We keep hearing the same thing from the firms that look after school pools: someone spends half a day pushing a vacuum head over the floor. I want a corded robot that vacuums the floor of a rectangular pool by itself, lane after lane, turning back at each wall and knowing when it has reached the end of the pool. We'd sell it to those maintenance firms and to local authorities, about 150 a year. It's a mid-priced professional tool: cost counts, but a breakdown in June costs us more.

It works in chlorinated water down to 3 m, sealed to IP68, and stands outdoors in between. It must move at 10 m/min or more and pump about 200 L/min, with sand, hair and leaves in it. One person carries it, so keep it under 22 kg without cord and bag, with a handle good for 200 N. Our trolley takes 700 x 500 mm and 460 mm of height. It runs on 24 V with 180 W for its motors. The poolside box exists: 27 V DC, up to 27 A, through 30 m of floating cord, 15 mm thick with 3.5 mm2 cores. People will drag the robot by that cord. Our filter bag is fixed too: its hose joint goes over a 52 mm rim, and it weighs 2 kg full. Children use these pools, so the pump must be out of reach from below by the ISO 13857 distances for children. Whatever wears on the floor must be changeable on site without opening anything sealed.

We have our own sheet metal, welding, turning, milling, routing and printing, and suppliers for castings, mouldings, formed plastics, rubber, gears, extrusions, coatings and electronics. Use what suits.

**Design reasoning**

**What the pool asks for**

Three metres of water is 0.3 bar, so I test every dry room at 0.5 bar. The motors are rated at 180 W together: 130 W for the pump and 25 W for each side's drive. They draw 7.5 + 2 x 1.5 = 10.5 A. The cord's 60 m of copper, out and back, has about 0.3 ohm and loses 3.2 V, which leaves 24 V of the box's 27.

Under water the robot weighs an estimated 8.3 kg, or 81 N. That small weight is all the grip there is, and it settles much of the layout.

**Decisions**

1. **A flooded body with two small dry rooms.** A single dry hull of 272 x 394 x 200 mm would displace 21 kg and float a robot of under 20 kg. So water fills the cover, and only the drives with their board, and the pump motor, are sealed. Foam floats high under the cover help it sink upright.

2. **Tracks, one motor a side.** Feeling for a wall takes up to 20 N. At a friction of 0.3 the whole weight gives 24 N of thrust. Two driven wheels carrying half of it would give 12 N and slip. Four wheels driven separately would need four motors and four sealed shafts. Each track is a bought T10 x 920 timing belt, 32 mm wide, on two 42-tooth wheels 240 mm apart. A rib on the belt runs in a groove in the wheels and holds it on in a skid turn, so the wheels need no flanges.

3. **Drives side by side.** In line, two motors of 126 mm with 38.5 mm of bearing and seal each take 329 mm. With 88 mm of running gear a side that makes 505 mm, over the trolley's 500 before any wall rollers. Side by side and facing opposite ways, they fit between side plates 200 mm apart.

4. **Reduction and torque.** The gear motor gives 1.8 N m at 72 rpm. An 18-tooth pinion and a 45-tooth gear make that about 4 N m at the wheel after losses, and 8 N m at peak. At the belt's 66.8 mm pitch radius, 4 N m is 60 N a side. The floor can take about 65 N in all even at a friction of 0.8, so the tracks slip before the motors are overloaded. The wheel turns at 28.8 rpm and moves 420 mm a turn: 12 m/min.

5. **Bearings that spare the motor.** At peak the pinion pushes with 3.2 N m / 18 mm / cos 20 = 189 N. Two 6802 bearings, 18.5 mm apart, carry it in a cartridge. The outer one sees 189 x 47 / 18.5 = 480 N, and the motor's shaft carries torque only. Two lip seals with grease between them keep the water out.

6. **The pump on board.** A poolside pump would draw 200 L/min through 30 m of 38 mm hose, with about 7 m of friction head. That is about 230 W of water power, more than the whole budget. On board, the water goes up through an impeller 66 mm across, a rubber non-return flap and a riser of 40 mm bore to the bag. The motor stands in an aluminium can behind a carbon-ceramic face seal, with a grease room and a lip seal as the second barrier.

7. **An inlet that leaves and fingers can't defeat.** Four slots of 8 x 76 mm spread over 174 mm of the width, so an ordinary leaf can't cover them all. Their 2,380 mm2 gives 1.4 m/s at 200 L/min. The nearest way to the vanes is 4 mm up through the guard, 32.6 to the edge of the duct's roof and 5.5 more up: 42 mm. ISO 13857 asks for 40 at this slot width. Rubber strips close the two sides to 2 mm off the floor.

8. **Rods that feel the wall and remember it.** Sprung bumpers would need four plungers, springs and switches, and forget the direction when the power goes. Instead, two 10 mm rods run right through the robot with a ball at each end. A wall pushes a rod 45 mm, and wiper drag holds it there. Two reed switches a rod read its place. Both tracks drive on until both rods are in, which squares the robot to the wall.

9. **A sideways bar for the end wall.** Rollers at the four corners guide the robot along walls. The front pair sits on a bar that slides 20 mm across. The end wall shifts it, and a reed switch reports this.

10. **Chassis and corrosion.** Side, end and suction plates are 316 stainless. Aluminium is kept for the housings and a few other pieces, anodised or painted. Two zinc anodes, 123 g together, protect the housings. At an estimated loss of 32 g a year, for some 1,500 hours in the water, they last over three years.

11. **Lifting and cord.** The handle's front post screws onto a pump tie rod and its rear post onto the roller yoke, so the cover carries none of the lift. With 200 N straight up on one leg, the 5 mm foot sees about 200 x 13.5 / 39 = 69 MPa at its screw hole. The yoke, spanning 160 mm, sees 8,000 / 92 = 87 MPa at the post's hole. A split clamp with a 13.5 mm bore grips the 15 mm cord and takes its pull ahead of the gland.

**How 150 a year are made**

- Chassis plates: laser cut and bent. Flush studs keep the suction plate's underside smooth.
- Drive case: sand cast in A356, then milled, impregnated and painted. The pattern is cheap enough for this number.
- Cover: ASA, vacuum formed over one tool and routed.
- Wheels in HDPE, wheel gears and bushes in acetal: turned, with any teeth milled or hobbed afterwards. They run wet.
- Pump casing and duct: milled from PP. Riser parts: PVC, joined with solvent cement.
- Clear rails, uprights and cross plates: routed polycarbonate.
- Gear hoods: printed in PA12 powder.
- Bought: tracks, motors, bearings, seals, glands, reed switches, magnets, anodes and fasteners.

**Building it up**

1. Press the studs into the suction plate and fit the strips.
2. Build the pump on its duct, test the can, set the pump on its studs and fit the guard.
3. Put the side plates on the drive case, slide each drive in from its side, plug in the board under the lid, close and test.
4. Lower this frame onto the suction plate; add the cord clamp and the end plates.
5. Fit the return bar, clear cross plates, gears, hoods, wheels, tensioners, tracks and rails.
6. Add the riser, floats, rods, balls and guide rollers; then the cover, outlet and handle.

The motor leads and the cord's and pump's cores have slack in the case, so the lid turns over beside it. Sensor leads enter through glands in the lid. To change a track, take off the screws and caps on the axle ends, then the outer rail, and raise the roller; the stand-offs stay on.

**Against the brief**

- Trolley, 700 x 500 x 460: met. 630 long, or 675 with the two rods pushed opposite ways, 432 wide with the bar at either stop, about 410 high over the cord's sleeve.
- Under 22 kg: met. The design mass is 18 kg; a sum by groups gives about 19.6, still to be weighed.
- 10 m/min: met, 12.
- 200 L/min: to be tested, with sand, hair and leaves in it; I estimate 210 to 240.
- 24 V, 180 W, box and cord: met, with motors rated at 180 W together. They draw 10.5 A running, and 19 + 2 x 3.2 = 25.4 A at their limits, of the box's 27.
- Dragging by the cord: to be tested; the clamp squeezes the jacket by a tenth.
- 3 m and IP68: to be tested, at 0.5 bar.
- Chlorinated water and standing outdoors: to be tested over a season.
- Pump out of reach: met, 42 mm against 40, measured from the guard's underside. The margin is thin, and the slots must not be cut wider than 8 mm.
- Handle, 200 N: legs and yoke hold on paper in a straight pull; the whole path is to be proof loaded, hanging nose down. With a full bag the lift may pass 200 N, so the bag comes off first. Someone will forget that, and 21.6 kg is 212 N. The legs are 5 mm thick for this: at twice as much, one foot sees 424 x 13.5 / 39 = 147 MPa, where 4 mm would see 237 MPa, over the 205 or so at which 316 yields. The yoke then sees 16,960 / 92 = 184 MPa, and its 6061-T6 yields at 240 or so. Before release the whole path must pass a proof load of 424 N.
- Bag joint: met, 52 mm rim.
- Lanes, wall turns and end wall: to be tested in a pool.
- Wear parts on site: to be tested. The strips slide out once their screws are slack, but a spanner has only 5 mm beside the track. For the track I estimate 16 mm of slack where 14 is needed.
- Mid price: not costed.
- No breakdown in June: not shown. The lives of the tracks, the shaft seals and the motors' brushes, at some 1,500 hours a year, have to be worked out with their makers before release.

**Trade-offs I accept, and two still open**

- It hangs about 23 degrees nose down from the middle of the grip, because the heavy drives sit in front.
- Litter thicker than 8 mm stays on the floor.
- The 25 mm tension roller bends the belt's back tighter than belt makers like. The belt runs at only 0.2 m/s, but that doesn't settle it: its maker must confirm a life on this roller, or the roller must grow.
- The output shafts are unhardened 316 under their lip seals, and the wheel gears, bushes and impeller are acetal, which chlorine slowly attacks. All of these count as wear parts, yet a new shaft means opening a sealed drive. So the shafts need a hard coating under the lips, or a run in sandy water that proves them for a season; the acetal needs a soak in chlorinated water, or another plastic in its place.

design.py (build123d, millimetres) builds the pieces and their assembly, and ends with product, the parts list, where each made piece names the folder of its shop programs. Its other words: bodies: what moves as one, the first standing still; joins: how the copies of a body hold; joints: a tree, each at 0 in the pose drawn; holds_by: the pair that keeps a setting, or hand, or load; stops: copies that meet at the end of a range; couples: gears, screws, belts and cables; rolls: how it runs on the floor; cables: drawn only; order: each copy with the way it comes from, and how far; show: about six seconds of the product at work; along: threaded on before the wire is fixed; in_place: wound, tied or threaded where it sits; limbs: a latch, tab or flap that bends as part of its piece; yearly: how many are made in a year; spec: the ratings, loads, sizes and flows of such a product; drives: what moves each axis; tools: tool points with their payload. Part 1 of 4:

FILE: design.py
"""Corded pool-floor cleaning robot on two rubber tracks. x across, y along the travel (front is -y), z up."""
import math
from functools import cache

from build123d import *


SIDES = (-1, 1)  # left, right
CLEAR = {3: 3.4, 4: 4.5, 5: 5.5, 6: 6.6, 10: 10.2}  # clearance holes
PITCH = {3: 0.5, 4: 0.7, 5: 0.8, 6: 1, 8: 1.25, 10: 1.5, 12: 1.5, 16: 1.5, 25: 1.5}
EDGE = 0.5  # lead-in chamfer
WET_PLAY = 0.15  # off the journals of wheels and rollers, which run in water
UP = (Align.CENTER, Align.CENTER, Align.MIN)
DOWN = (Align.CENTER, Align.CENTER, Align.MAX)

# Tracks and wheels
WHEEL_R, WHEEL_W, WHEEL_Y, WHEEL_X = 65.9, 32, 120, 149.5
WHEEL_DISH_D, WHEEL_DISH, WHEEL_BORE = 108, 7, 18
BELT_PITCH, BELT_TEETH, TOOTH_W, TOOTH_H, TOOTH_ANGLE, RIB_W, RIB_H = 10, 92, 5.3, 2.5, 20, 6, 4  # timing belt T10 to DIN 7721 with a guide rib
RIB_NOTCH = 1.5  # the guide runs on through the belt's gaps, where the wheel's teeth hold it; one notch in each gap lets it bend
WHEEL_TEETH, NOTCH_W, NOTCH_DEEP, NOTCH_ANGLE, NOTCH_R, RIB_GROOVE_W, RIB_GROOVE = 42, 6.6, 3.4, 25, 1.6, 7, 5  # T10 pulley
TRACK_T = 5  # the belt's back of 2 and its grey tread of 3
PITCH_LINE = WHEEL_TEETH * BELT_PITCH / math.tau - WHEEL_R  # the belt's cords lie so far above the wheel's rim
AXLE_Z = WHEEL_R + TRACK_T
AXLE_D, AXLE_HEX, AXLE_COLLAR, AXLE_STUD, AXLE_PILOT_D, AXLE_PILOT, AXLE_THREAD = 12, 22, 7, 18, 10, 6.4, 14
BUSH_D, BUSH_FLANGE, BUSH_L, WHEEL_SPACER_D = 22, 9.5, 8.5, 20
CAP_D, CAP_H, CAP_SEAT = 22, 10, 4
TENSION_D, TENSION_L, TENSION_Z, TENSION_SLOT = 25, 37, 106.7, (98, 134)  # at this height the roller takes up the belt's 920
SPACER_D, SPACER_L, TIE_Y = 12, 38, 16
SPACER_HEX, SPACER_STUD, SPACER_THREAD = 10, 14, 12
CLEAR_T, RAIL_H, UPRIGHT_W, UPRIGHT_TOP = 6, 30, 30, 144

# Gearing: module 2, 18 to 45 teeth
MODULE, PINION_TEETH, GEAR_TEETH, GEAR_W, BACKLASH, GEAR_X = 2, 18, 45, 12, 0.2, 110
GEAR_HUB_D, GEAR_SCREW_R, GEAR_THREAD, PINION_HUB_D, PINION_L, PIN_D, PIN_Z = 44, 16, 14, 20, 20, 4, 16
DRIVE_PIN_D, DRIVE_PIN_L, DRIVE_PIN_HOLE, DRIVE_PIN_FIT = 6, 24, 12.5, 0.1  # three pins, tight in the gear and free in the wheel, take the torque
HOOD_R, HOOD_H, HOOD_WALL, HOOD_ROOF, HOOD_GAP = (52, 25), 22.4, 2.5, 1.5, 1.5  # radii round the gear and the pinion
HOOD_EARS, EAR_W, EAR_T = [(10, -59), (10, 59), (45, 45)], 13, 3
CENTRES = MODULE * (PINION_TEETH + GEAR_TEETH) / 2
STAGGER = 23  # the left motor leans forward of the axle by this angle, the right one back
MOTOR_OFF = CENTRES * math.sin(math.radians(STAGGER))
MOTOR_Z = AXLE_Z + CENTRES * math.cos(math.radians(STAGGER))

# Chassis
SIDE_X, SIDE_T, SHEET_T, THIN_T, THICK_T = 100, 2.5, 2, 1.5, 5
SIDE_OUT = SIDE_X + SIDE_T
FRONT_Y, REAR_Y, END_FLANGE, END_LOW, END_FLANGE_TOP = -190, 173, 18, 70, 104  # outer faces of the end plates
FRONT_TOP, REAR_TOP, SHELF_Y, SHELF_HALF = 139, 122, 146, 94
END_SCREW_OUT, END_SCREW_Z = 9, (78, 95)
FLOOR_Z, SUCTION_HALF, SUCTION_Y, SUCTION_TOP, LIP_L, LIP_ANGLE = 10.5, 140, (-72, 148), 34, 18, 30
DECK_Z = FLOOR_Z + THIN_T
FOOT_Y, FOOT_W, FOOT_SCREW_X, FOOT_SCREW_Y = (-45, 135), 24, 116, (-30, 45, 104)
STUD_D, SHORT_STUD, LONG_STUD = 5, 12, 30  # flush-head studs leave the underside smooth
STRIP_T, STRIP_Z, CLAMP_LOW, STRIP_SCREW_Z, STRIP_SCREW_Y = 3, (2, 32), 16, 24, (-54, 38, 130)
ANODE_SIZE, ANODE_SCREW_X, ANODE_Z = (136, 16, 5), 56, 96  # a zinc bar on two screws, behind the front clear plate
FLOAT_T, FLOAT_Y, FLOAT_Z, FLOAT_SCREW_Y, FLOAT_SCREW_Z, FLOAT_WASHER_T = 25, (-25, 160), (148, 232, 196), (5, 85), 174, 1.2
TOP_FLOAT_T, TOP_FLOAT_HALF, TOP_FLOAT_Y, TOP_FLOAT_NOTCH = 44, 74, (-36, 10, 164), 14
GROMMET_Y, GROMMET_Z, GROMMET_HOLE = 50, 136, 20
SIDE_WINDOWS = [(62, 54, 70, 48), (-18, 124, 60, 68), (-6, 42, 46, 28), (130, 103, 56, 22)]  # let the water drain
REAR_WINDOW = (0, 93, 136, 28)
ANCHOR_X, ANCHOR_Y, ANCHOR_Z, ANCHOR_L, ANCHOR_W, ANCHOR_CAP = -72, 78, 124, 25, 40, 12  # the cord's clamp on the left side plate
ANCHOR_H = SIDE_X + ANCHOR_X
ANCHOR_BORE, ANCHOR_SCREW = 13.5, 13  # it squeezes the cord's jacket by a tenth

# Touch rods, end plates and rollers
ROD_X, ROD_Z, ROD_D, ROD_STROKE, ROD_THREAD, ROD_RELIEF = 131, 100, 10, 45, 12, 2.5
SLEEVE_D, SLEEVE_L, SLEEVE_BORE, SLEEVE_PILOT_D, SLEEVE_SCREW_R, SLEEVE_THREAD = 42, 50, 10.4, 18, 15, 12
WIPER_D, WIPER_L, WIPER_LIP_D, WIPER_LIP = 18, 5, 16.5, 1.5
BALL_D, BALL_FLAT, BALL_INSERT_D, BALL_INSERT_L = 38, 16, 12, 20
COLLAR_D, COLLAR_L, COLLAR_Y, COLLAR_SCREW_Z, RING_D, RING_L = 26, 18, 25, 12, 20, 5
REED_L, REED_W, REED_T, REED_TAB, REED_HOLES, REED_OFF = 28.6, 19, 6.4, 3, 16, 11  # flat-pack reed switch
REED_Y = (COLLAR_Y + RING_L / 2, COLLAR_Y + RING_L / 2 + ROD_STROKE)
BUMPER_HALF, BUMPER_Z, BUMPER_R, BUMPER_GAP, BUMPER_BOLT_X, BUMPER_BOLT_Z = 152, (74, 134), 18, 20, 82, 95
BAR, BAR_Z, BAR_Y, BAR_HALF, BAR_SHIFT, BAR_ROLLER_X = 12, 106, -199, 200, 10, 190
GUIDE_T, GUIDE_W, GUIDE_TOP, GUIDE_PLAY = 10, 22, 138, 0.3
DRAG_D, DRAG_L, DRAG_SPRING_D, DRAG_WIRE, DRAG_SPRING_L, DRAG_SCREW_L, DRAG_THREAD = 4.2, 3.5, 3.8, 0.4, 6.5, 10, 11.5
BAR_STOP_X = SIDE_OUT + GUIDE_T + BAR_SHIFT + 3.5
RETURN_REED_X, RETURN_REED_Z, MAGNET_D, MAGNET_L, MAGNET_SEAT = 18, 124, 6, 3, 4.2  # the switch closes well before the bar's right stop
ROLLER_D, ROLLER_T, ROLLER_ROUND, POST_D, POST_FOOT_D, POST_FOOT = 50, 13, 4, 8, 14, 1.5
REAR_ROLLER, YOKE_W, YOKE_T, YOKE_SCREW_X = (182, 212), 22, 6, 80

CASE_Y, CASE_Z, CASE_TOP, CASE_HALF, CASE_WALL, CASE_END, CASE_DRAFT, CASE_R = -WHEEL_Y, 95, 205, 56, 4, 15, 1.2, 10
CASE_PILOT_D, CASE_PILOT, CASE_BORE_DEEP = 52, 2, 21  # a pilot on each end carries the case in its side plate
RIM_HALF, RIM_T, GROOVE_OUT, GROOVE_W, GROOVE_DEEP, LID_CORD = 66.5, 12, 4.5, 4, 2.3, 3
LID_T, LID_POCKET, LID_SCREW_X, LID_SCREW_Y = 10, 4, (-88, -30, 30, 88), 62.5
PAD_X, PAD_W, PAD_HALF, PAD_LOW, CORD_GLAND_Z, PUMP_GLAND_Z = 66, 40, 62, 128, 150, 168
LEAD_GLAND_X, LEAD_GLAND_Y, LID_PLUG = (-72, -48, -24, 48, 72), 40, (12, 40)
BOARD_L, BOARD_W, BOARD_T, BOARD_Y, BOSS_D = 150, 72, 1.6, -11, 10
BOARD_HOLES = [(x, y) for x in (-69, 0, 69) for y in (-30, 30)]
SOCKETS = {"supply": (-55, 22), "pump": (52, 22), "left": (50, -6), "right": (-50, -6), "left encoder": (63, -10), "right encoder": (-63, -10), "reeds": [(x, -29) for x in (-54, -40, -26, 38, 52)]}
MOTOR_X, MOTOR_D, MOTOR_BOX_D, MOTOR_BOX_L, MOTOR_L, ENCODER_D, ENCODER_L = 64, 45, 42, 45, 112, 36, 14  # 42 mm planetary gear motor
MOTOR_PILOT_D, MOTOR_PILOT, MOTOR_SCREW_R, MOTOR_SHAFT_D, MOTOR_SHAFT_L, MOTOR_TERMINAL_R = 25, 2, 17.5, 8, 17, 12
KEY_W, KEY_Z, KEYWAY_R, RUN_OUT_D, RUN_OUT_Z = 3, (4, 14), 5.4, 4, 16  # the motor's key, 3 x 3 to DIN 6885; the keyway runs out in a cross hole
BARREL_D, FLANGE_D, FLANGE_T, FLANGE_SCREW_R, BARREL_RING_Z, MOTOR_SCREW_SEAT = 47, 78, 6, 32, 29, 33
SEAL_D, SEAL_L, SHAFT_D, JOURNAL_D, BEARING_Z, BEARING_W, SEAL_Z, SHAFT_HUB_D = 24, 7, 12, 15, (2.5, 21), 5, (29, 37), 17.5
BARREL_L = SIDE_OUT - MOTOR_X

PUMP_Y, PUMP_R, PUMP_SCREW_R, INLET_D = 78, 66, 59, 50
DUCT_H, DUCT_ROOF, DUCT_RIB, DUCT_RIB_END, DUCT_SEAT = 20, 4.5, 20, -47, 13  # the duct and its guard are measured from the pump's axis
DUCT_SHAPE = [(72, -130, 10), (98, -104, 10), (98, -30, 10), (66, 6, 10), (66, 66, 10)]  # right halves
DUCT_ROOM = [(88, -87, 7), (88, -51, 7), (12, 28, 20)]
GUARD_SHAPE = [(93, -97, 8), (93, -33, 8), (18, 45, 8)]
GUARD_T, GUARD_PLAY, GUARD_SLOT, GUARD_SLOT_L, GUARD_SLOT_X, GUARD_SLOT_Y = 4, 0.5, 8, 76, 49, (-81, -57)  # the vanes lie over 40 behind the slots, as ISO 13857 asks for children
GUARD_SCREWS, GUARD_SINK, GUARD_INSERT = [(0, -84), (-68, -19), (68, -19), (0, 37)], 9, (5.6, 4, 8)
DUCT_STUDS = [(s * x, y) for s in SIDES for x, y in ((84, -107), (54, 54))]
CASING_H, CASING_ROOF, SPIRAL_R, SPIRAL_STEP, PORT_D, CASING_BORE = 42, 8, 43, 2.5, 36, 70  # the tongue clears the impeller by 10, more than the guard lets in
CASING_Z = DECK_Z + DUCT_H
CASING_TOP = CASING_Z + CASING_H
IMPELLER_D, SHROUD_T, IMPELLER_HUB_D, IMPELLER_HUB, IMPELLER_GAP = 66, 4, 30, 14, 1
VANES, VANE_H, VANE_T, VANE_EYE, VANE_MID, VANE_SWEEP = 3, 12, 4, 15, 21, 90
SHAFT_END_Z = CASING_Z + IMPELLER_GAP + VANE_H + SHROUD_T
PLATE_T, SPIGOT_L, SPIGOT_D, CAN_D, CAN_WALL, CAN_L, CAN_RING_Z = 10, 14, 93, 100, 4, 140, 7
FACE_SEAL_L, SEAT_D, SEAT_L, SEAT_PROUD, SEAL_ROOM_D, PUMP_PILOT_DEEP = 12, 26, 6, 1, 36, 4
BLEED_D, BLEED_ANGLE, BLEED_Z, BLEED_RISE, BLEED_L = 5, 110, 6, 3.5, 50  # lets the air out above the face seal, and then flushes it
PUMP_MOTOR_D, PUMP_MOTOR_L, PUMP_PILOT_D, PUMP_MOTOR_SCREW_R, PUMP_SCREW_SEAT, PUMP_TERMINAL_R = 80, 110, 40, 25, 7, 22
PUMP_MOTOR_Z = CASING_TOP + PLATE_T + SPIGOT_L
HEAD_D, HEAD_ROOM_D, HEAD_ROOF, HEAD_GLAND, TIE_R, TIE_ANGLE, TIE_L = 124, 78, 8, (18, 10), 55, 244, 168
HEAD_PLUG, HEAD_ANODE, HEAD_ANODE_ANGLE = (-18, -10), (30, 5.5, 10), 115
HEAD_Z = CASING_TOP + PLATE_T + CAN_L
VALVE_FLANGE_D, VALVE_FLANGE_T, VALVE_D, VALVE_ROOM_D, VALVE_ROOM, VALVE_H, VALVE_SCREW_R = 82, 7, 56, 49, 40, 64, 35
FLAP_T, FLAP_SQUEEZE, FLAP_D, FLAP_NECK, FLAP_OPEN = 2, 0.3, 42, 14, 55
PIPE_D, PIPE_BORE, PIPE_SOCKET, CEMENT = 48, 40, 20, 0.2  # VP40 pipe
VALVE_Z = CASING_TOP + FLAP_T - FLAP_SQUEEZE
RISER_Z = VALVE_Z + VALVE_H - PIPE_SOCKET

# Cover, outlet and handle
COVER_T, COVER_LOW, SKIRT_TOP, COVER_TOP, COVER_DRAFT = 2.5, 141, 161, 292, 4
SKIRT_HALF, SKIRT_Y, SKIRT_R, LEDGE = 136, (-206, 188), 18, 5
ARCH_CROWN, ARCH_FRONT, ARCH_REAR, ARCH_FRONT_R, ARCH_REAR_R, SHOULDER_R, FLANK_DRAFT = (-85, 260), (-194, 253), (181, 197), 34, 30, 19, 6
STEP_HALF, STEP_Y, STEP_DRAFT, STEP_CORNER_R, STEP_R, BLEND_R = 83, (-90, 173), (6, 10, 3), 14, 8, 10  # draft: sides, front, rear
CUT_OUT, CUT_OUT_R, VENT, VENT_D = (-16, 115, 258), 8, (61, 88), 16
PLATE_SIZE, PLATE_AT, PLATE_FOIL, TAPE_T, TAPE_SQUEEZE = (54, 38), (130, 263), 0.5, 0.8, 0.3  # rating plate
OUTLET, OUTLET_D, OUTLET_BORE, OUTLET_RIM_D, OUTLET_RIM, OUTLET_TOP = (22, -28), 45, 38, 52, 11, 348
OVAL_L, OVAL_W, OVAL_T, OVAL_SCREW_R, OVAL_BOSS_D, OVAL_BOSS = 98, 64, 11, 36.5, 56, 4
OVAL_INSERT = (8, 6, 10)  # its hole, thread and length
HANDLE_SKEW, HANDLE_L, HANDLE_Z, HANDLE_BAR_D, HANDLE_THREAD = 12, 100, 352, 12, 14
LEG_W, LEG_R, LEG_FOOT, LEG_HOLE, CLIP_DROP = 16, 5, 24, 16, 16
GRIP_D, GRIP_L, GRIP_START = 24, 82, 2
HANDLE_POST_HEX, HANDLE_SPIGOT_D = 12, 9
CORD_D, CORD_RISE, CLIP_ARM, CLIP_T = 15, 20, 20, 2
WRAP_D, WRAP_START, WRAP_PITCH, WRAP_TURNS, CORD_SLEEVE_D, CORD_SLEEVE_L = 21, -8, 8, 13, 24, 46
SLEEVE_NOSE_D, SLEEVE_NOSE, TIE_W, TIE_T = 18, 6, 3.6, 1.2
WRAP_END = WRAP_START + WRAP_PITCH * WRAP_TURNS
UNDER_COVER = COVER_TOP - COVER_T


def polar(r, angle, centre=(0, 0)):
    return (centre[0] + r * math.cos(math.radians(angle)), centre[1] + r * math.sin(math.radians(angle)))


def ring(r, count, start=0, centre=(0, 0)):
    return [polar(r, start + 360 * k / count, centre) for k in range(count)]


def tan(angle):
    return math.tan(math.radians(angle))


PUMP = (0, PUMP_Y)
PORT = (OUTLET[0], OUTLET[1] - PUMP_Y)  # the riser, seen from the pump's axis
TIES = ring(TIE_R, 4, TIE_ANGLE, PUMP)
HANDLE_FEET = [TIES[0], polar(HANDLE_L + 2 * LEG_HOLE, 90 - HANDLE_SKEW, TIES[0])]  # the front post is a tie rod's nut
YOKE_Y = HANDLE_FEET[1][1]
UPRIGHT_X = SIDE_OUT + SPACER_L
RAIL_X = UPRIGHT_X + CLEAR_T + SPACER_L
BUMPER_Y = {-1: FRONT_Y - BUMPER_GAP - CLEAR_T, 1: REAR_Y + BUMPER_GAP + CLEAR_T}  # outer faces
ROD_ENDS = (BUMPER_Y[-1] - SLEEVE_L - ROD_STROKE, BUMPER_Y[1] + SLEEVE_L)  # both rods stand fully forward
ROD_L = ROD_ENDS[1] - ROD_ENDS[0]
END_Y = {-1: FRONT_Y, 1: REAR_Y}


# Sketch helpers

def outline(points):
    """A polygon from (u, v) or (u, v, radius) corners."""
    face = Face(Wire.make_polygon([(p[0], p[1], 0) for p in points]))
    for u, v, radius in (p for p in points if len(p) == 3):
        face = face.fillet_2d(radius, [min(face.vertices(), key=lambda c: math.hypot(c.X - u, c.Y - v))])
    return face if face.normal_at().Z > 0 else -face


def symmetric(right):
    """An outline from the corners of its right half."""
    return outline(right + [(-p[0], *p[1:]) for p in right[::-1]])


def half_section(points):
    """The half section of a round piece from (r, z) corners; a third figure is a radius, or a chamfer if it is negative."""
    corners = []
    for before, p, after in zip(points[-1:] + points[:-1], points, points[1:] + points[:1]):
        if len(p) == 3 and p[2] < 0:
            corners += [tuple(a - p[2] * (b - a) / math.dist(p[:2], q[:2]) for a, b in zip(p[:2], q[:2])) for q in (before, after)]
        else:
            corners.append(p)
    return Plane.XZ * outline(corners)


def tube_section(d, bore, length, edge=EDGE):
    return half_section([(bore / 2, 0, -0.3), (d / 2, 0, -edge), (d / 2, length, -edge), (bore / 2, length, -0.3)])


def tapped(d, depth):
    """The (r, z) corners of a blind tapped hole that goes down from z = 0, from its point to its mouth."""
    core, drilled = (d - PITCH[d]) / 2, depth + 2 * PITCH[d]
    return [(0, -drilled - core / tan(70)), (core, -drilled), (core, -depth), (d / 2, -depth), (d / 2, 0)]


@cache
def tapped_hole(d, depth):
    return Solid.revolve(half_section(tapped(d, depth) + [(0, 0)]), 360, Axis.Z)


def tooth_outline(teeth):
    """Involute teeth of 20 degrees, the first one on +x."""
    pitch = MODULE * teeth / 2
    base, tip, root = pitch * math.cos(math.radians(20)), pitch + MODULE, pitch - 1.25 * MODULE
    involute = lambda r: math.degrees(math.tan(a := math.acos(min(base / r, 1))) - a)
    half = lambda r: math.degrees((math.pi * MODULE / 2 - BACKLASH) / 2 / pitch) + involute(pitch) - involute(r)
    low = max(base, root + 0.35 * MODULE)
    foot = half(low) + math.degrees(0.2 * MODULE / root)
    flank = [(root, foot), (root + 0.3 * (low - root), half(low) + math.degrees(0.085 * MODULE / root)), (low, half(low)), (pitch, half(pitch)), (tip, half(tip))]
    edges = []
    for k in range(teeth):
        row = [(r, -a) for r, a in flank] + [(tip, 0)] + flank[::-1] + [(root, 180 / teeth), (root, 360 / teeth - foot)]
        points = [polar(r, a + 360 * k / teeth) for r, a in row]
        edges += [Edge.make_three_point_arc(*points[i:i + 3]) for i in range(0, 12, 2)]
    return Face(Wire(edges))


def bent_strip(t, radius, leg, angle=90):
    """The section of a bend and its leg. The sheet comes from -u with its outer skin on v = 0, and turns up from the origin."""
    turn = lambda r, a: polar(r, a - 90, (0, radius + t))
    outer, inner = turn(radius + t, angle), turn(radius, angle)
    tips = [polar(leg, angle, p) for p in (outer, inner)]
    return Face(Wire([Edge.make_three_point_arc((0, 0), turn(radius + t, angle / 2), outer), Edge.make_line(outer, tips[0]), Edge.make_line(*tips), Edge.make_line(tips[1], inner),
                      Edge.make_three_point_arc(inner, turn(radius, angle / 2), (0, t)), Edge.make_line((0, t), (0, 0))]))


def flange(root, outward, up, width, t, radius, leg, angle=90):
    """A flange bent from a sheet's edge; root is the middle of that edge on the outer skin."""
    plane = Plane(root, x_dir=outward, z_dir=Vector(outward).cross(Vector(up)))
    return Solid.extrude(plane.offset(-width / 2) * bent_strip(t, radius, leg, angle), plane.z_dir * width)


def at(point, z_dir=(0, 0, 1), x_dir=None):
    return Location(Plane(point, z_dir=z_dir, x_dir=x_dir or ((0, 1, 0) if abs(z_dir[0]) == 1 else (1, 0, 0))))


def across(side, x, y, z, facing=1):
    """A place on one side of the robot whose z points outward, or inward if facing is -1."""
    return at((side * x, y, z), (side * facing, 0, 0))


BELOW = (0, 0, -1)


# Chassis

def hood_studs(side):
    """The gear hood's ears, as (y, z)."""
    lean = math.radians(STAGGER)
    return [(CASE_Y + side * (u * math.sin(lean) - v * math.cos(lean)), AXLE_Z + u * math.cos(lean) + v * math.sin(lean)) for u, v in HOOD_EARS]


def make_side_plate(side):
    """Drawn as it stands, with its inner face on x = 0. Its tail backs the roller yoke."""
    nose, tail, low = FRONT_Y - END_FLANGE, REAR_Y + END_FLANGE, DECK_Z + 2 * SIDE_T
    motor = (CASE_Y + side * MOTOR_OFF, MOTOR_Z)
    with BuildPart() as plate:
        with BuildSketch(Plane.YZ):
            add(outline([(nose, END_LOW, 3), (-188, END_LOW, 5), (-188, 48, 9), (FOOT_Y[0], 48, 12), (FOOT_Y[0], low), (FOOT_Y[1], low), (FOOT_Y[1], 50, 10),
                         (170, END_LOW, 10), (tail, END_LOW, 3), (tail, REAR_TOP - 0.5, 3), (130, REAR_TOP - 0.5, 10),
                         (100, 186, 10), (-10, 186, 10), (-40, 168, 10), (-178, 168, 10), (FRONT_Y, FRONT_TOP, 10), (FRONT_Y, END_FLANGE_TOP, 3), (nose, END_FLANGE_TOP, 3)]))
            for y, z, length, height in SIDE_WINDOWS:
                with Locations((y, z)):
                    RectangleRounded(length, height, 10, mode=Mode.SUBTRACT)
            with Locations(motor):
                Circle(CASE_PILOT_D / 2 + 0.1, mode=Mode.SUBTRACT)
            with Locations((GROMMET_Y, GROMMET_Z)):
                Circle(GROMMET_HOLE / 2, mode=Mode.SUBTRACT)
            for d, spots in ((CLEAR[10], [(e * WHEEL_Y, AXLE_Z) for e in SIDES]), (CLEAR[6], [(e * TIE_Y, AXLE_Z) for e in SIDES]),
                             (CLEAR[5], ring(FLANGE_SCREW_R, 4, 45, motor) + [(y, FLOAT_SCREW_Z) for y in FLOAT_SCREW_Y] + ANCHOR_SCREWS * (side < 0)), (STUD_D, hood_studs(side)),
                             (CLEAR[5] + 0.5, [(END_Y[e] + e * END_SCREW_OUT, z) for e in SIDES for z in END_SCREW_Z]), (CLEAR[3], SIDE_REED_SCREWS)):
                with Locations(*spots):
                    Circle(d / 2, mode=Mode.SUBTRACT)
        extrude(amount=side * SIDE_T, dir=(1, 0, 0))
        add(flange((0, sum(FOOT_Y) / 2, low), BELOW, (side, 0, 0), FOOT_Y[1] - FOOT_Y[0], SIDE_T, SIDE_T, FOOT_W - 2 * SIDE_T))
        with Locations(*[(side * (FOOT_SCREW_X - SIDE_X), y, DECK_Z) for y in FOOT_SCREW_Y]):
            Cylinder(CLEAR[5] / 2 + 0.25, SIDE_T, align=UP, mode=Mode.SUBTRACT)
    return plate.part


ANCHOR_SCREWS = [(ANCHOR_Y, ANCHOR_Z + e * ANCHOR_SCREW) for e in SIDES]
SIDE_REED_SCREWS = [(y + e * REED_HOLES / 2, ROD_Z - REED_OFF) for y in REED_Y for e in SIDES]
RETURN_REED_SCREWS = [(RETURN_REED_X + e * REED_HOLES / 2, RETURN_REED_Z + REED_OFF) for e in SIDES]


def make_left_side_plate():
    return make_side_plate(-1)


def make_right_side_plate():
    return make_side_plate(1)


def make_end_plate(end):
    """Outer face on y = 0. Both have flanges outward for the side plates; the rear one has a shelf for the yoke too."""
    web = SIDE_X - 2 * SHEET_T
    half, top = (SHELF_HALF, REAR_TOP - 2 * SHEET_T) if end > 0 else (SHELF_HALF, FRONT_TOP + 2)
    right = [(web, END_LOW), (web, END_FLANGE_TOP), (half, END_FLANGE_TOP), (half, top) if end > 0 else (half, top, 4)]
    with BuildPart() as plate:
        with BuildSketch(Plane.XZ):
            add(symmetric(right))
            with Locations(*[(s * BUMPER_BOLT_X, BUMPER_BOLT_Z) for s in SIDES]):
                Circle(CLEAR[6] / 2, mode=Mode.SUBTRACT)
            if end < 0:
                with Locations(*RETURN_REED_SCREWS):
                    Circle(CLEAR[3] / 2, mode=Mode.SUBTRACT)
                with Locations(*ring(ANODE_SCREW_X, 2, 0, (0, ANODE_Z))):
                    Circle(CLEAR[4] / 2, mode=Mode.SUBTRACT)
            else:
                with Locations(REAR_WINDOW[:2]):
                    RectangleRounded(*REAR_WINDOW[2:], 10, mode=Mode.SUBTRACT)
        extrude(amount=SHEET_T, dir=(0, -end, 0))
        for s in SIDES:
            add(flange((s * web, -end * SHEET_T, (END_LOW + END_FLANGE_TOP) / 2), (s, 0, 0), (0, end, 0), END_FLANGE_TOP - END_LOW, SHEET_T, SHEET_T, END_FLANGE - SHEET_T))
        with Locations(*[across(s, SIDE_X, end * END_SCREW_OUT, z) for s in SIDES for z in END_SCREW_Z]):
            Cylinder(CLEAR[5] / 2, SHEET_T, align=DOWN, mode=Mode.SUBTRACT)
        if end > 0:
            add(flange((0, 0, top), (0, 0, 1), (0, -1, 0), 2 * half, SHEET_T, SHEET_T, REAR_Y - SHELF_Y - 2 * SHEET_T))
            for d, x in YOKE_HOLES:
                with Locations((x, YOKE_Y - REAR_Y, REAR_TOP)):
                    Cylinder(d / 2, SHEET_T, align=DOWN, mode=Mode.SUBTRACT)
    return plate.part


YOKE_HOLES = [(CLEAR[5], -YOKE_SCREW_X), (CLEAR[5], YOKE_SCREW_X), (CLEAR[6], HANDLE_FEET[1][0])]


def make_front_plate():
    return make_end_plate(-1)


def make_rear_plate():
    return make_end_plate(1)


FOOT_STUDS = [(s * FOOT_SCREW_X, y) for s in SIDES for y in FOOT_SCREW_Y]
PUMP_STUDS = [(x, PUMP_Y + y) for x, y in DUCT_STUDS]


def guard_seat():
    return Face(symmetric(GUARD_SHAPE).outer_wire().offset_2d(GUARD_PLAY))


def make_suction_plate():
    """Underside on z = 0, with ramps fore and aft that ride over litter, and a window in which the guard lies flush"""
    flat, length, middle = SUCTION_HALF - 2 * THIN_T, SUCTION_Y[1] - SUCTION_Y[0], sum(SUCTION_Y) / 2
    relief = 2 * THIN_T
    with BuildPart() as plate:
        with BuildSketch():
            with Locations((0, middle)):
                Rectangle(2 * flat, length - 2 * relief)
                Rectangle(2 * (flat - relief), length)
            add(Pos(*PUMP) * guard_seat(), mode=Mode.SUBTRACT)
            with Locations(*FOOT_STUDS, *PUMP_STUDS):
                Circle(STUD_D / 2, mode=Mode.SUBTRACT)
        extrude(amount=THIN_T)
        for s, y in zip(SIDES, SUCTION_Y):
            add(flange((s * flat, middle, 0), (s, 0, 0), (0, 0, 1), length - 2 * relief, THIN_T, THIN_T, SUCTION_TOP - FLOOR_Z - 2 * THIN_T))
            add(flange((0, y, 0), (0, s, 0), (0, 0, 1), 2 * (flat - relief), THIN_T, THIN_T, LIP_L, LIP_ANGLE))
        with Locations(*[across(s, SUCTION_HALF, y, STRIP_SCREW_Z - FLOOR_Z) for s in SIDES for y in STRIP_SCREW_Y]):
            Cylinder(CLEAR[4] / 2, THIN_T, align=DOWN, mode=Mode.SUBTRACT)
    return plate.part


def strip_sketch(low):
    with BuildSketch() as strip:
        with Locations((0, (low + STRIP_Z[1]) / 2 - STRIP_SCREW_Z)):
            RectangleRounded(SUCTION_Y[1] - SUCTION_Y[0] - 8, STRIP_Z[1] - low, 3)
        with Locations(*[(y - STRIP_SCREW_Y[1], 0) for y in STRIP_SCREW_Y]):
            Circle(CLEAR[4] / 2 + 0.25, mode=Mode.SUBTRACT)
    return strip.sketch


def make_suction_strip():
    """Its slots are open at the top: with the screws slack it is set down as it wears, or pulled out."""
    shape = strip_sketch(STRIP_Z[0])
    with BuildPart() as strip:
        with BuildSketch():
            add(shape)
            with Locations(*[(y - STRIP_SCREW_Y[1], 0) for y in STRIP_SCREW_Y]):
                Rectangle(CLEAR[4] + 0.5, STRIP_Z[1], align=(Align.CENTER, Align.MIN), mode=Mode.SUBTRACT)
        extrude(amount=STRIP_T)
    return strip.part


def make_clamp_bar():
    with BuildPart() as bar:
        extrude(strip_sketch(CLAMP_LOW), amount=THIN_T)
    return bar.part


def guard_sketch():
    with BuildSketch() as shape:
        add(symmetric(GUARD_SHAPE))
        with Locations(*[(s * GUARD_SLOT_X, y) for s in SIDES for y in GUARD_SLOT_Y]):
            SlotOverall(GUARD_SLOT_L, GUARD_SLOT, mode=Mode.SUBTRACT)
    return shape.sketch


def make_inlet_guard():
    """The duct's floor. Its slots run across the swath, so that no leaf covers them all; it comes off to clear the impeller."""
    shape = guard_sketch()
    with BuildPart() as guard:
        extrude(shape, amount=GUARD_T, dir=(0, 0, 1))
        with Locations(*[at((*p, 0), BELOW) for p in GUARD_SCREWS]):
            CounterSinkHole(CLEAR[4] / 2, GUARD_SINK / 2, counter_sink_angle=90)
    return guard.part


def make_anchor_half(height):
    """Parting face on y = 0; the cord runs along z."""
    with BuildPart() as half:
        with BuildSketch():
            Rectangle(ANCHOR_W, height, align=(Align.CENTER, Align.MIN))
            Circle(ANCHOR_BORE / 2, mode=Mode.SUBTRACT)
        extrude(amount=ANCHOR_L)
        with Locations(*[at((s * ANCHOR_SCREW, height, ANCHOR_L / 2), (0, 1, 0)) for s in SIDES]):
            Hole(CLEAR[5] / 2)
    return half.part


def make_cord_clamp():
    return make_anchor_half(ANCHOR_H)


def make_cord_clamp_cap():
    return make_anchor_half(ANCHOR_CAP)


def make_roller_yoke():
    """Carries the rear rollers on two swept arms, and the rear handle post."""
    (x, y), w = REAR_ROLLER, YOKE_W / 2
    right = [(116, YOKE_Y - w, 15), (146, 172, 15), (166, 172, 15), (x + 16, y + 2, 9), (x - 1, y + 16, 9), (156, 191, 6), (92, 191, 10), (66, YOKE_Y + w, 15)]
    with BuildPart() as yoke:
        with BuildSketch():
            add(symmetric(right))
            for d, spot in [(d, (u, YOKE_Y)) for d, u in YOKE_HOLES] + [(5, (s * x, y)) for s in SIDES]:
                with Locations(spot):
                    Circle(d / 2, mode=Mode.SUBTRACT)
        extrude(amount=YOKE_T)
    return yoke.part


def make_float():  # closed-cell foam
    (y0, y1), (low, front, rear) = FLOAT_Y, FLOAT_Z
    with BuildPart() as block:
        with BuildSketch():
            add(outline([(y0, low, 8), (y1, low, 8), (y1, rear, 8), (y0, front, 8)]))
            with Locations(*[(y, FLOAT_SCREW_Z) for y in FLOAT_SCREW_Y]):
                Circle(CLEAR[6] / 2, mode=Mode.SUBTRACT)
        extrude(amount=FLOAT_T)
    return block.part


def make_top_float():  # closed-cell foam
    """Cut back for the riser's flange, the cord and the rear post; the notch takes the pump's cable and lets the air reach the vent."""
    half, (nose, front, rear), gland = TOP_FLOAT_HALF, TOP_FLOAT_Y, PUMP_Y + HEAD_GLAND[1]
    beside, root, corner = OUTLET[0] - OVAL_L / 2 - 6, HEAD_GLAND[0] - TOP_FLOAT_NOTCH - 1, CUT_OUT[1] - 4
    corners = [(-half, nose), (beside, nose), (beside, front), (half, front), (half, gland - TOP_FLOAT_NOTCH), (root, gland - TOP_FLOAT_NOTCH), (root, gland + TOP_FLOAT_NOTCH),
               (half, gland + TOP_FLOAT_NOTCH), (half, rear), (26, rear), (CUT_OUT[0] + 2, corner), (-half, corner)]
    with BuildPart() as block:
        with BuildSketch():
            add(outline([(*p, 10) for p in corners]))
            with Locations(HANDLE_FEET[0]):
                Circle(10, mode=Mode.SUBTRACT)
        extrude(amount=TOP_FLOAT_T)
    return block.part


# Tracks

def revolved(section):
    with BuildPart() as piece:
        revolve(section, Axis.Z)
    return piece.part


def wheel_section():
    mid, dish, bore = WHEEL_W / 2, WHEEL_DISH_D / 2, WHEEL_BORE / 2
    inner = [(bore, WHEEL_DISH, -EDGE), (dish - WHEEL_DISH, WHEEL_DISH), (dish, 0), (WHEEL_R, 0, -1), (WHEEL_R, mid - RIB_GROOVE_W / 2), (WHEEL_R - RIB_GROOVE, mid - RIB_GROOVE_W / 2)]
    return half_section(inner + [(p[0], WHEEL_W - p[1], *p[2:]) for p in inner[::-1]])


def notch_outline():
    """The gap for one tooth of the belt, on +x, carried on past the rim."""
    rim = math.sqrt(WHEEL_R ** 2 - (NOTCH_W / 2) ** 2)
    half = lambda r: NOTCH_W / 2 + (r - rim) * tan(NOTCH_ANGLE)
    root, out = WHEEL_R - NOTCH_DEEP, WHEEL_R + 1
    return outline([(out, half(out)), (root, half(root), NOTCH_R), (root, -half(root), NOTCH_R), (out, -half(out))])


GEAR_SCREWS, DRIVE_PINS = ring(GEAR_SCREW_R, 3), ring(GEAR_SCREW_R, 3, 60)


def make_wheel():
    with BuildPart() as wheel:
        revolve(wheel_section(), Axis.Z)
        with BuildSketch():
            with PolarLocations(0, WHEEL_TEETH):
                add(notch_outline())
        extrude(amount=WHEEL_W, mode=Mode.SUBTRACT)
        with Locations(*GEAR_SCREWS):
            Cylinder(CLEAR[4] / 2, WHEEL_W, align=UP, mode=Mode.SUBTRACT)
        with Locations(*[(*p, WHEEL_DISH) for p in DRIVE_PINS]):
            Cylinder((DRIVE_PIN_D + DRIVE_PIN_FIT) / 2, DRIVE_PIN_HOLE, align=UP, mode=Mode.SUBTRACT)
    return wheel.part


def track_line(out):
    """The loop that lies so far outside the track's inner face: along the floor to the rear, up, under the tension roller and down in front."""
    r, small, rise = WHEEL_R + out, TENSION_D / 2 + TRACK_T - out, TENSION_Z - AXLE_Z
    dip = math.degrees(math.asin((r + small) / math.hypot(WHEEL_Y, rise)) - math.atan2(rise, WHEEL_Y))
    rear = [polar(r, a, (WHEEL_Y, 0)) for a in (-90, 0, 90 + dip)]
    front = [(-u, v) for u, v in rear[::-1]]
    under = [polar(small, a, (0, rise)) for a in (dip - 90, -90, -90 - dip)]
    return [Edge.make_line(front[2], rear[0]), Edge.make_three_point_arc(*rear), Edge.make_line(rear[2], under[0]), Edge.make_three_point_arc(*under),
            Edge.make_line(under[2], front[0]), Edge.make_three_point_arc(*front)]


@cache
def belt_teeth():
    """The teeth's places, evenly spaced along the cords, with y toward the inside of the loop."""
    line = Wire(track_line(PITCH_LINE))
    start = line.param_at_point((0, -WHEEL_R - PITCH_LINE, 0))
    way = math.copysign(1, line.tangent_at(start).X)
    return [at(line.position_at(t), x_dir=line.tangent_at(t) * way) for t in ((start + k / BELT_TEETH) % 1 for k in range(BELT_TEETH))]


def wheel_phase(end):
    """The angle from +y toward +z at which a tooth lies in the wheel at that end."""
    tooth = max((place.position for place in belt_teeth()), key=lambda p: end * p.X)
    return math.degrees(math.atan2(tooth.Y, tooth.X - end * WHEEL_Y))


def make_track():
    """A bought belt, made round on its cords; drawn as it lies on its wheels, middle plane on z = 0. The notched guide rib is drawn square"""
    band = Face(Wire(track_line(TRACK_T))) - Face(Wire(track_line(0)))
    tooth = symmetric([(TOOTH_W / 2 - h * tan(TOOTH_ANGLE), PITCH_LINE + h) for h in (-PITCH_LINE, TOOTH_H)])
    guide = symmetric([((BELT_PITCH - RIB_NOTCH) / 2, h) for h in (0, PITCH_LINE + RIB_H)])
    with BuildPart() as track:
        for shape, width in ((tooth, WHEEL_W), (guide, RIB_W)):
            with BuildSketch():
                add(band)
                with Locations(*belt_teeth()):
                    add(shape)
            extrude(amount=width / 2, both=True)
    return track.part


AXLE_L = RAIL_X - SIDE_OUT


def axle_section():
    """Seat on z = 0; the hexagon is left from the bar."""
    r, tip, corner = (AXLE_D - WET_PLAY) / 2, AXLE_L + AXLE_PILOT, AXLE_HEX / math.sqrt(3)
    return half_section([(0, -AXLE_STUD), (5, -AXLE_STUD, -1), (5, 0), (corner, 0), (corner, AXLE_COLLAR), (r, AXLE_COLLAR), (r, AXLE_L, -0.3),
                         (AXLE_PILOT_D / 2 - 0.05, AXLE_L), (AXLE_PILOT_D / 2 - 0.05, tip, -EDGE)] + [(u, tip + v) for u, v in tapped(6, AXLE_THREAD)[::-1]])


def make_stub_axle():
    with BuildPart() as axle:
        revolve(axle_section(), Axis.Z)
        with BuildSketch(Plane.XY.offset(-AXLE_STUD)):
            RegularPolygon(AXLE_HEX / 2, 6, major_radius=False)
        extrude(amount=AXLE_STUD + AXLE_L + AXLE_PILOT, mode=Mode.INTERSECT)
    return axle.part


def wheel_bush_section():
    return half_section([(AXLE_D / 2, -BUSH_L, -0.3), (WHEEL_BORE / 2 + 0.04, -BUSH_L, -EDGE), (WHEEL_BORE / 2 + 0.04, 0), (BUSH_D / 2, 0), (BUSH_D / 2, BUSH_FLANGE, -EDGE), (AXLE_D / 2, BUSH_FLANGE, -EDGE)])


def make_wheel_bush():
    """Its flange is shut in on the axle, so that it can't creep out of the wheel."""
    return revolved(wheel_bush_section())


def wheel_spacer_section():
    return tube_section(WHEEL_SPACER_D, AXLE_D + 0.2, WHEEL_X + WHEEL_DISH - BUSH_FLANGE - GEAR_X)


def make_wheel_spacer():
    return revolved(wheel_spacer_section())


GEAR_L = WHEEL_X + WHEEL_DISH - GEAR_X


def wheel_gear_section():
    tip, spigot = MODULE * (GEAR_TEETH / 2 + 1), WHEEL_BORE / 2 - 0.03
    return half_section([(AXLE_D / 2, 0, -EDGE), (tip, 0), (tip, GEAR_W), (GEAR_HUB_D / 2, GEAR_W, 2), (GEAR_HUB_D / 2, GEAR_L, -EDGE), (spigot, GEAR_L),
                         (spigot, GEAR_L + BUSH_L, -EDGE), (AXLE_D / 2, GEAR_L + BUSH_L, -0.3)])


def make_wheel_gear():
    with BuildPart() as gear:
        revolve(wheel_gear_section(), Axis.Z)
        extrude(tooth_outline(GEAR_TEETH), amount=GEAR_L + BUSH_L, dir=(0, 0, 1), mode=Mode.INTERSECT)
        with Locations(*[(*p, GEAR_L) for p in GEAR_SCREWS]):
            add(tapped_hole(4, GEAR_THREAD), mode=Mode.SUBTRACT)
        with Locations(*[(*p, GEAR_L) for p in DRIVE_PINS]):
            Cylinder((DRIVE_PIN_D - DRIVE_PIN_FIT) / 2, DRIVE_PIN_HOLE, align=DOWN, mode=Mode.SUBTRACT)
    return gear.part


def pinion_section():
    tip = MODULE * (PINION_TEETH / 2 + 1)
    return half_section([(SHAFT_D / 2, 0, -EDGE), (tip, 0), (tip, GEAR_W), (PINION_HUB_D / 2, GEAR_W), (PINION_HUB_D / 2, PINION_L, -EDGE), (SHAFT_D / 2, PINION_L, -0.3)])


def make_pinion():
    with BuildPart() as pinion:
        revolve(pinion_section(), Axis.Z)
        extrude(tooth_outline(PINION_TEETH), amount=PINION_L, dir=(0, 0, 1), mode=Mode.INTERSECT)
        with Locations(at((0, 0, PIN_Z), (1, 0, 0))):
            Cylinder(PIN_D / 2, 2 * PINION_HUB_D, mode=Mode.SUBTRACT)
    return pinion.part


def hood_outline(inset):
    large, small = (r - inset for r in HOOD_R)
    lean = math.degrees(math.acos((large - small) / CENTRES))
    with BuildSketch() as shape:
        Circle(large)
        with Locations((CENTRES, 0)):
            Circle(small)
        add(outline([polar(large, lean), polar(small, lean, (CENTRES, 0)), polar(small, -lean, (CENTRES, 0)), polar(large, -lean)]))
    return shape.sketch


def make_gear_hood():
    """Keeps fingers, hair and stones out of the gears; sand falls out below the side plate. Origin on the axle, the pinion toward +x."""
    outside, inside = hood_outline(0), hood_outline(HOOD_WALL)
    with BuildPart() as hood:
        extrude(outside, amount=HOOD_H, dir=(0, 0, 1))
        with BuildSketch():
            for u, v in HOOD_EARS:
                SlotCenterPoint((0.85 * u, 0.85 * v), (u, v), EAR_W)
            with Locations(*HOOD_EARS):
                Circle(CLEAR[5] / 2 + 0.25, mode=Mode.SUBTRACT)
        extrude(amount=EAR_T)
        extrude(inside, amount=HOOD_H - HOOD_ROOF, dir=(0, 0, 1), mode=Mode.SUBTRACT)
        Hole(GEAR_HUB_D / 2 + HOOD_GAP)
        with Locations((CENTRES, 0)):
            Hole(PINION_HUB_D / 2 + HOOD_GAP)
            Cylinder(FLANGE_D / 2 + 1, FLANGE_T + 0.5, align=UP, mode=Mode.SUBTRACT)
    return hood.part


def upright_sketch(half, holes):
    """A rail of that half length with the slotted upright for the tension roller; origin at axle height."""
    h, w, top = RAIL_H / 2, UPRIGHT_W / 2, UPRIGHT_TOP - AXLE_Z
    right = [(half, -h, 10), (half, h, 6), (w, h, 6), (w, top, 6)]
    with BuildSketch() as rail:
        add(symmetric(right))
        with Locations((0, sum(TENSION_SLOT) / 2 - AXLE_Z)):
            SlotCenterToCenter(TENSION_SLOT[1] - TENSION_SLOT[0], CLEAR[6], rotation=90, mode=Mode.SUBTRACT)
        for d, y in holes:
            with Locations((-y, 0), (y, 0)):
                Circle(d / 2, mode=Mode.SUBTRACT)
    return rail.sketch


def make_track_rail():
    with BuildPart() as rail:
        extrude(upright_sketch(WHEEL_Y + RAIL_H / 2, [(CLEAR[6], TIE_Y), (AXLE_PILOT_D + 0.5, WHEEL_Y)]), amount=CLEAR_T)
    return rail.part


def make_inner_upright():
    with BuildPart() as upright:
        extrude(upright_sketch(TIE_Y + RAIL_H / 2, [(CLEAR[6], TIE_Y)]), amount=CLEAR_T)
    return upright.part


def rail_spacer_section():
    """Shoulder on z = 0; the hexagon is left from the bar."""
    corner = SPACER_HEX / math.sqrt(3)
    return half_section([(0, -SPACER_STUD), (3, -SPACER_STUD, -0.6), (3, 0), (corner, 0, -EDGE), (corner, SPACER_L, -EDGE)] + [(u, SPACER_L + v) for u, v in tapped(6, SPACER_THREAD)[::-1]])


def make_rail_spacer():
    """A stand-off: the inner one is bolted to the side plate, and the outer one screws into it through the upright. Both stay on when a track is changed."""
    with BuildPart() as spacer:
        revolve(rail_spacer_section(), Axis.Z)
        with BuildSketch(Plane.XY.offset(-SPACER_STUD)):
            RegularPolygon(SPACER_HEX / 2, 6, major_radius=False)
        extrude(amount=SPACER_STUD + SPACER_L, mode=Mode.INTERSECT)
    return spacer.part


def tension_journal_section():
    return tube_section(SPACER_D - WET_PLAY, CLEAR[6], SPACER_L)


def make_tension_journal():
    return revolved(tension_journal_section())


def tension_roller_section():
    return tube_section(TENSION_D, SPACER_D, TENSION_L, 1)


def make_tension_roller():
    return revolved(tension_roller_section())


def axle_cap_section():
    return half_section([(CLEAR[6] / 2, 0), (CAP_D / 2, 0, -EDGE), (CAP_D / 2, CAP_H, 3), (5.5, CAP_H), (5.5, CAP_SEAT), (CLEAR[6] / 2, CAP_SEAT)])


def make_axle_cap():
    """Screwed down on the front axle's tip, just clear of the rail."""
    return revolved(axle_cap_section())


# Touch rods, return bar and rollers

def make_bumper_plate():
    """The clear cross member at each end; origin at the rods' height."""
    with BuildPart() as plate:
        with BuildSketch():
            with Locations((0, sum(BUMPER_Z) / 2 - ROD_Z)):
                RectangleRounded(2 * BUMPER_HALF, BUMPER_Z[1] - BUMPER_Z[0], BUMPER_R)
            for d, spots in ((SLEEVE_PILOT_D, ring(ROD_X, 2)), (CLEAR[6] + 0.4, [(s * BUMPER_BOLT_X, BUMPER_BOLT_Z - ROD_Z) for s in SIDES]),
                             (CLEAR[4], [(s * ROD_X, e * SLEEVE_SCREW_R) for s in SIDES for e in SIDES])):
                with Locations(*spots):
                    Circle(d / 2, mode=Mode.SUBTRACT)
        extrude(amount=CLEAR_T)
    return plate.part


def bumper_spacer_section():
    return tube_section(SPACER_D, CLEAR[6], BUMPER_GAP)


def make_bumper_spacer():
    return revolved(bumper_spacer_section())


def rod_sleeve_section():
    """The wiper snaps in behind a lip."""
    bore, pilot, lip = SLEEVE_BORE / 2, SLEEVE_PILOT_D / 2 - 0.1, SLEEVE_L - WIPER_LIP
    return half_section([(bore, 1 - CLEAR_T, -EDGE), (pilot, 1 - CLEAR_T, -EDGE), (pilot, 0), (SLEEVE_D / 2, 0, -EDGE), (SLEEVE_D / 2, SLEEVE_L, 3),
                         (WIPER_LIP_D / 2, SLEEVE_L, -EDGE), (WIPER_LIP_D / 2, lip), (WIPER_D / 2, lip), (WIPER_D / 2, lip - WIPER_L),
                         (WIPER_LIP_D / 2, lip - WIPER_L), (WIPER_LIP_D / 2, lip - WIPER_L - 1), (bore, lip - WIPER_L - 1)])


def make_rod_sleeve():
    with BuildPart() as sleeve:
        revolve(rod_sleeve_section(), Axis.Z)
        with Locations(*[at((*p, 0), BELOW) for p in ring(SLEEVE_SCREW_R, 2, 90)]):
            add(tapped_hole(4, SLEEVE_THREAD), mode=Mode.SUBTRACT)
    return sleeve.part


def touch_rod_section():
    end = [(0, -ROD_THREAD), (4, -ROD_THREAD, -0.8), (4, -ROD_RELIEF), (3.1, -ROD_RELIEF), (3.1, 0), (ROD_D / 2, 0, -0.3)]
    return half_section(end + [(p[0], ROD_L - p[1], *p[2:]) for p in end[::-1]])


def make_touch_rod():
    """Runs through the whole robot."""
    return revolved(touch_rod_section())


def make_ball_tip():
    with BuildPart() as ball:
        with Locations((0, 0, BALL_FLAT)):
            Sphere(BALL_D / 2)
        split(bisect_by=Plane.XY)
        Cylinder(BALL_INSERT_D / 2, BALL_INSERT_L, align=UP, mode=Mode.SUBTRACT)
    return ball.part


def make_ball_insert():
    return revolved(half_section([(4, 0), (4.5, 0), (BALL_INSERT_D / 2, 0), (BALL_INSERT_D / 2, BALL_INSERT_L), (0, BALL_INSERT_L), (0, ROD_THREAD + 3), (4, ROD_THREAD + 3)]))


def magnet_collar_section():
    bore, seat = ROD_D / 2 + 0.05, RING_D / 2 + 0.1
    return half_section([(seat, 0, -0.3), (COLLAR_D / 2, 0, -0.3), (COLLAR_D / 2, COLLAR_L, -EDGE), (bore, COLLAR_L, -EDGE), (bore, RING_L), (seat, RING_L)])


def make_magnet_collar():
    with BuildPart() as collar:
        revolve(magnet_collar_section(), Axis.Z)
        with Locations(at((0, 0, COLLAR_SCREW_Z), (1, 0, 0))):
            Cylinder(4 / 2, COLLAR_D, align=UP, mode=Mode.SUBTRACT)
    return collar.part

BAR_HOLES = [(5, s * BAR_ROLLER_X) for s in SIDES] + [(4, s * BAR_STOP_X) for s in SIDES]


def make_return_bar():
    """Top face on z = 0. The end wall of the pool shifts it, and it stays shifted."""
    with BuildPart() as bar:
        Box(2 * BAR_HALF, BAR, BAR, align=DOWN)
        for d, x in BAR_HOLES:
            with Locations((x, 0, 0)):
                Hole(d / 2)
        Hole(MAGNET_D / 2 + 0.05, MAGNET_SEAT)  # the magnet is potted in
    return bar.part


GUIDE_WINDOW = (0, BAR_Z + BAR / 2 - END_LOW)
GUIDE_SCREWS = [(0, z - END_LOW) for z in END_SCREW_Z]


def make_bar_guide():
    """The window's corners are relieved for the square bar; the hole from above takes the drag pad"""
    window, height = BAR + GUIDE_PLAY, GUIDE_TOP - END_LOW
    with BuildPart() as guide:
        with BuildSketch():
            RectangleRounded(GUIDE_W, height, 2, align=(Align.CENTER, Align.MIN))
            with Locations(GUIDE_WINDOW):
                Rectangle(window, window, mode=Mode.SUBTRACT)
                with GridLocations(window - 2, window - 2, 2, 2):
                    Circle(1.75, mode=Mode.SUBTRACT)
            with Locations(*GUIDE_SCREWS):
                Circle(CLEAR[5] / 2, mode=Mode.SUBTRACT)
        extrude(amount=GUIDE_T)
        with Locations(at((0, height, GUIDE_T / 2), (0, 1, 0))):
            Cylinder(DRAG_D / 2, height - GUIDE_WINDOW[1], align=DOWN, mode=Mode.SUBTRACT)
            Cylinder(5 / 2, DRAG_THREAD, align=DOWN, mode=Mode.SUBTRACT)
    return guide.part


def drag_pad_section():
    return half_section([(0, 0), (DRAG_D / 2 - 0.1, 0, -0.3), (DRAG_D / 2 - 0.1, DRAG_L, -0.3), (0, DRAG_L)])


def make_drag_pad():
    return revolved(drag_pad_section())


def make_drag_spring():
    return make_ring(DRAG_SPRING_D, DRAG_SPRING_D - 2 * DRAG_WIRE, DRAG_SPRING_L)


def guide_roller_section():
    return half_section([(POST_D / 2, 0, -0.3), (ROLLER_D / 2, 0, ROLLER_ROUND), (ROLLER_D / 2, ROLLER_T, ROLLER_ROUND), (POST_D / 2, ROLLER_T, -0.3)])


def make_guide_roller():
    return revolved(guide_roller_section())


POST_L = POST_FOOT + ROLLER_T + 0.4


def roller_post_section():
    r = (POST_D - WET_PLAY) / 2
    return half_section([(2.6, 0), (POST_FOOT_D / 2, 0, -0.3), (POST_FOOT_D / 2, POST_FOOT, -0.3), (r, POST_FOOT), (r, POST_L, -0.3), (2.6, POST_L)])


def make_roller_post():
    return revolved(roller_post_section())



LID_SCREWS = [(x, s * LID_SCREW_Y) for s in SIDES for x in LID_SCREW_X]
ROOM = (2 * (SIDE_X - CASE_END), 2 * (CASE_HALF - CASE_WALL))  # the opening at the rim
CASE_H = CASE_TOP - CASE_Z
CASE_GLANDS = [(25, -PAD_X, CORD_GLAND_Z - CASE_TOP), (16, PAD_X, PUMP_GLAND_Z - CASE_TOP)]
CASE_THREAD = 9


def drafted(length, width, radius, top, low, centre=(0, 0)):
    """A rounded block of these sizes at z = 0, which narrows downward by the casting's draft."""
    grown = lambda z: Pos(*centre, z) * RectangleRounded(length + 2 * z * tan(CASE_DRAFT), width + 2 * z * tan(CASE_DRAFT), radius + z * tan(CASE_DRAFT), mode=Mode.PRIVATE)
    return Solid.make_loft([grown(z).face().outer_wire() for z in (low, top)], ruled=True)


def case_body(stock=0):
    """The outside as cast, rim on z = 0, with that stock on the rim; the two ends and the gland pads have theirs too."""
    ends = 2 * (SIDE_X + CASE_PILOT + 3.5)
    blocks = [drafted(ends, 2 * CASE_HALF, 3.5, stock, -CASE_H), drafted(ends + 1, 2 * RIM_HALF, 3.5, stock, -RIM_T)]
    blocks += [drafted(PAD_W, 20, 5, stock, PAD_LOW - CASE_TOP, (s * PAD_X, PAD_HALF + 3.5 - 10)) for s in SIDES]
    ledges = [(s, -RIM_T, 0, SIDE_X) for s in SIDES] + [(1, PAD_LOW - CASE_TOP, s * PAD_X, PAD_W / 2 - 2.2) for s in SIDES]
    for s, z, x, half in ledges:  # the fillets under the rim and the pads
        wall = CASE_HALF + z * tan(CASE_DRAFT)
        root = outline([(s * (wall - 1), z + 1), (s * (wall + 3.2), z + 1), (s * (wall + 3.2), z), (s * wall, z, 3), (s * (wall - 0.1), z - 3.2), (s * (wall - 1), z - 3.2)])
        blocks.append(Solid.extrude(Plane.YZ.offset(x - half) * root, (2 * half, 0, 0)))
    for x, s in [(c * PAD_X + s * PAD_W / 2, s) for c in SIDES for s in SIDES]:  # and those beside the pads
        root = outline([(-s, -1), (-s, 3.2), (-s * 0.1, 3.2), (0, 0, 2.5), (s * 3.2, -0.1), (s * 3.2, -1)])
        levels = [Pos(x + s * z * tan(CASE_DRAFT), CASE_HALF + z * tan(CASE_DRAFT), z) * root for z in (PAD_LOW - CASE_TOP, 1 - RIM_T)]
        blocks.append(Solid.make_loft([level.outer_wire() for level in levels], ruled=True))
    return blocks[0].fuse(*blocks[1:]).clean()


def case_room(top):
    """What the core leaves free, up to that height."""
    room = drafted(*ROOM, CASE_R, top, CASE_WALL - CASE_H)
    return room.fillet(4, room.edges().group_by(Axis.Z)[0])


def lid_ring_line(out):
    return RectangleRounded(ROOM[0] + 2 * out, ROOM[1] + 2 * out, CASE_R + out, mode=Mode.PRIVATE).face()


def make_drive_case():
    casting, groove = case_body() - case_room(1), lid_ring_line(GROOVE_OUT + GROOVE_W / 2) - lid_ring_line(GROOVE_OUT - GROOVE_W / 2)
    # The pilot fills the side plate's hole, and its mouth leads the cartridge's O-ring in.
    pilot = revolved(half_section([(BARREL_D / 2, 0), (CASE_PILOT_D / 2, 0), (CASE_PILOT_D / 2, CASE_PILOT, -EDGE), (BARREL_D / 2, CASE_PILOT, -1)]))
    with BuildPart() as case:
        add(casting)
        Box(2 * SIDE_X, 4 * RIM_HALF, 4 * CASE_H, mode=Mode.INTERSECT)
        with Locations((0, PAD_HALF, -RIM_T - 2)):
            Box(2 * SIDE_X, 10, CASE_H, align=(Align.CENTER, Align.MIN, Align.MAX), mode=Mode.SUBTRACT)
        extrude(groove, amount=GROOVE_DEEP, dir=BELOW, mode=Mode.SUBTRACT)
        with Locations(*LID_SCREWS):
            Cylinder(4 / 2, RIM_T, align=DOWN, mode=Mode.SUBTRACT)
        for s in SIDES:
            with Locations(across(s, SIDE_X, s * MOTOR_OFF, MOTOR_Z - CASE_TOP)):
                add(pilot)
                Cylinder(BARREL_D / 2, CASE_BORE_DEEP, align=DOWN, mode=Mode.SUBTRACT)
                with Locations(*ring(FLANGE_SCREW_R, 4, 45)):
                    add(tapped_hole(5, CASE_THREAD), mode=Mode.SUBTRACT)
        for d, x, z in CASE_GLANDS:
            with Locations(at((x, PAD_HALF, z), (0, 1, 0))):
                Cylinder(d / 2, 16, align=DOWN, mode=Mode.SUBTRACT)
    return case.part


LID_BOSSES = [(x, BOARD_Y + y) for x, y in BOARD_HOLES]
BOARD_THREAD = 5.5


def lid_pocket():
    with BuildSketch() as pocket:
        RectangleRounded(*ROOM, CASE_R)
        with Locations(*LID_BOSSES):
            Circle(BOSS_D / 2, mode=Mode.SUBTRACT)
    return pocket.sketch
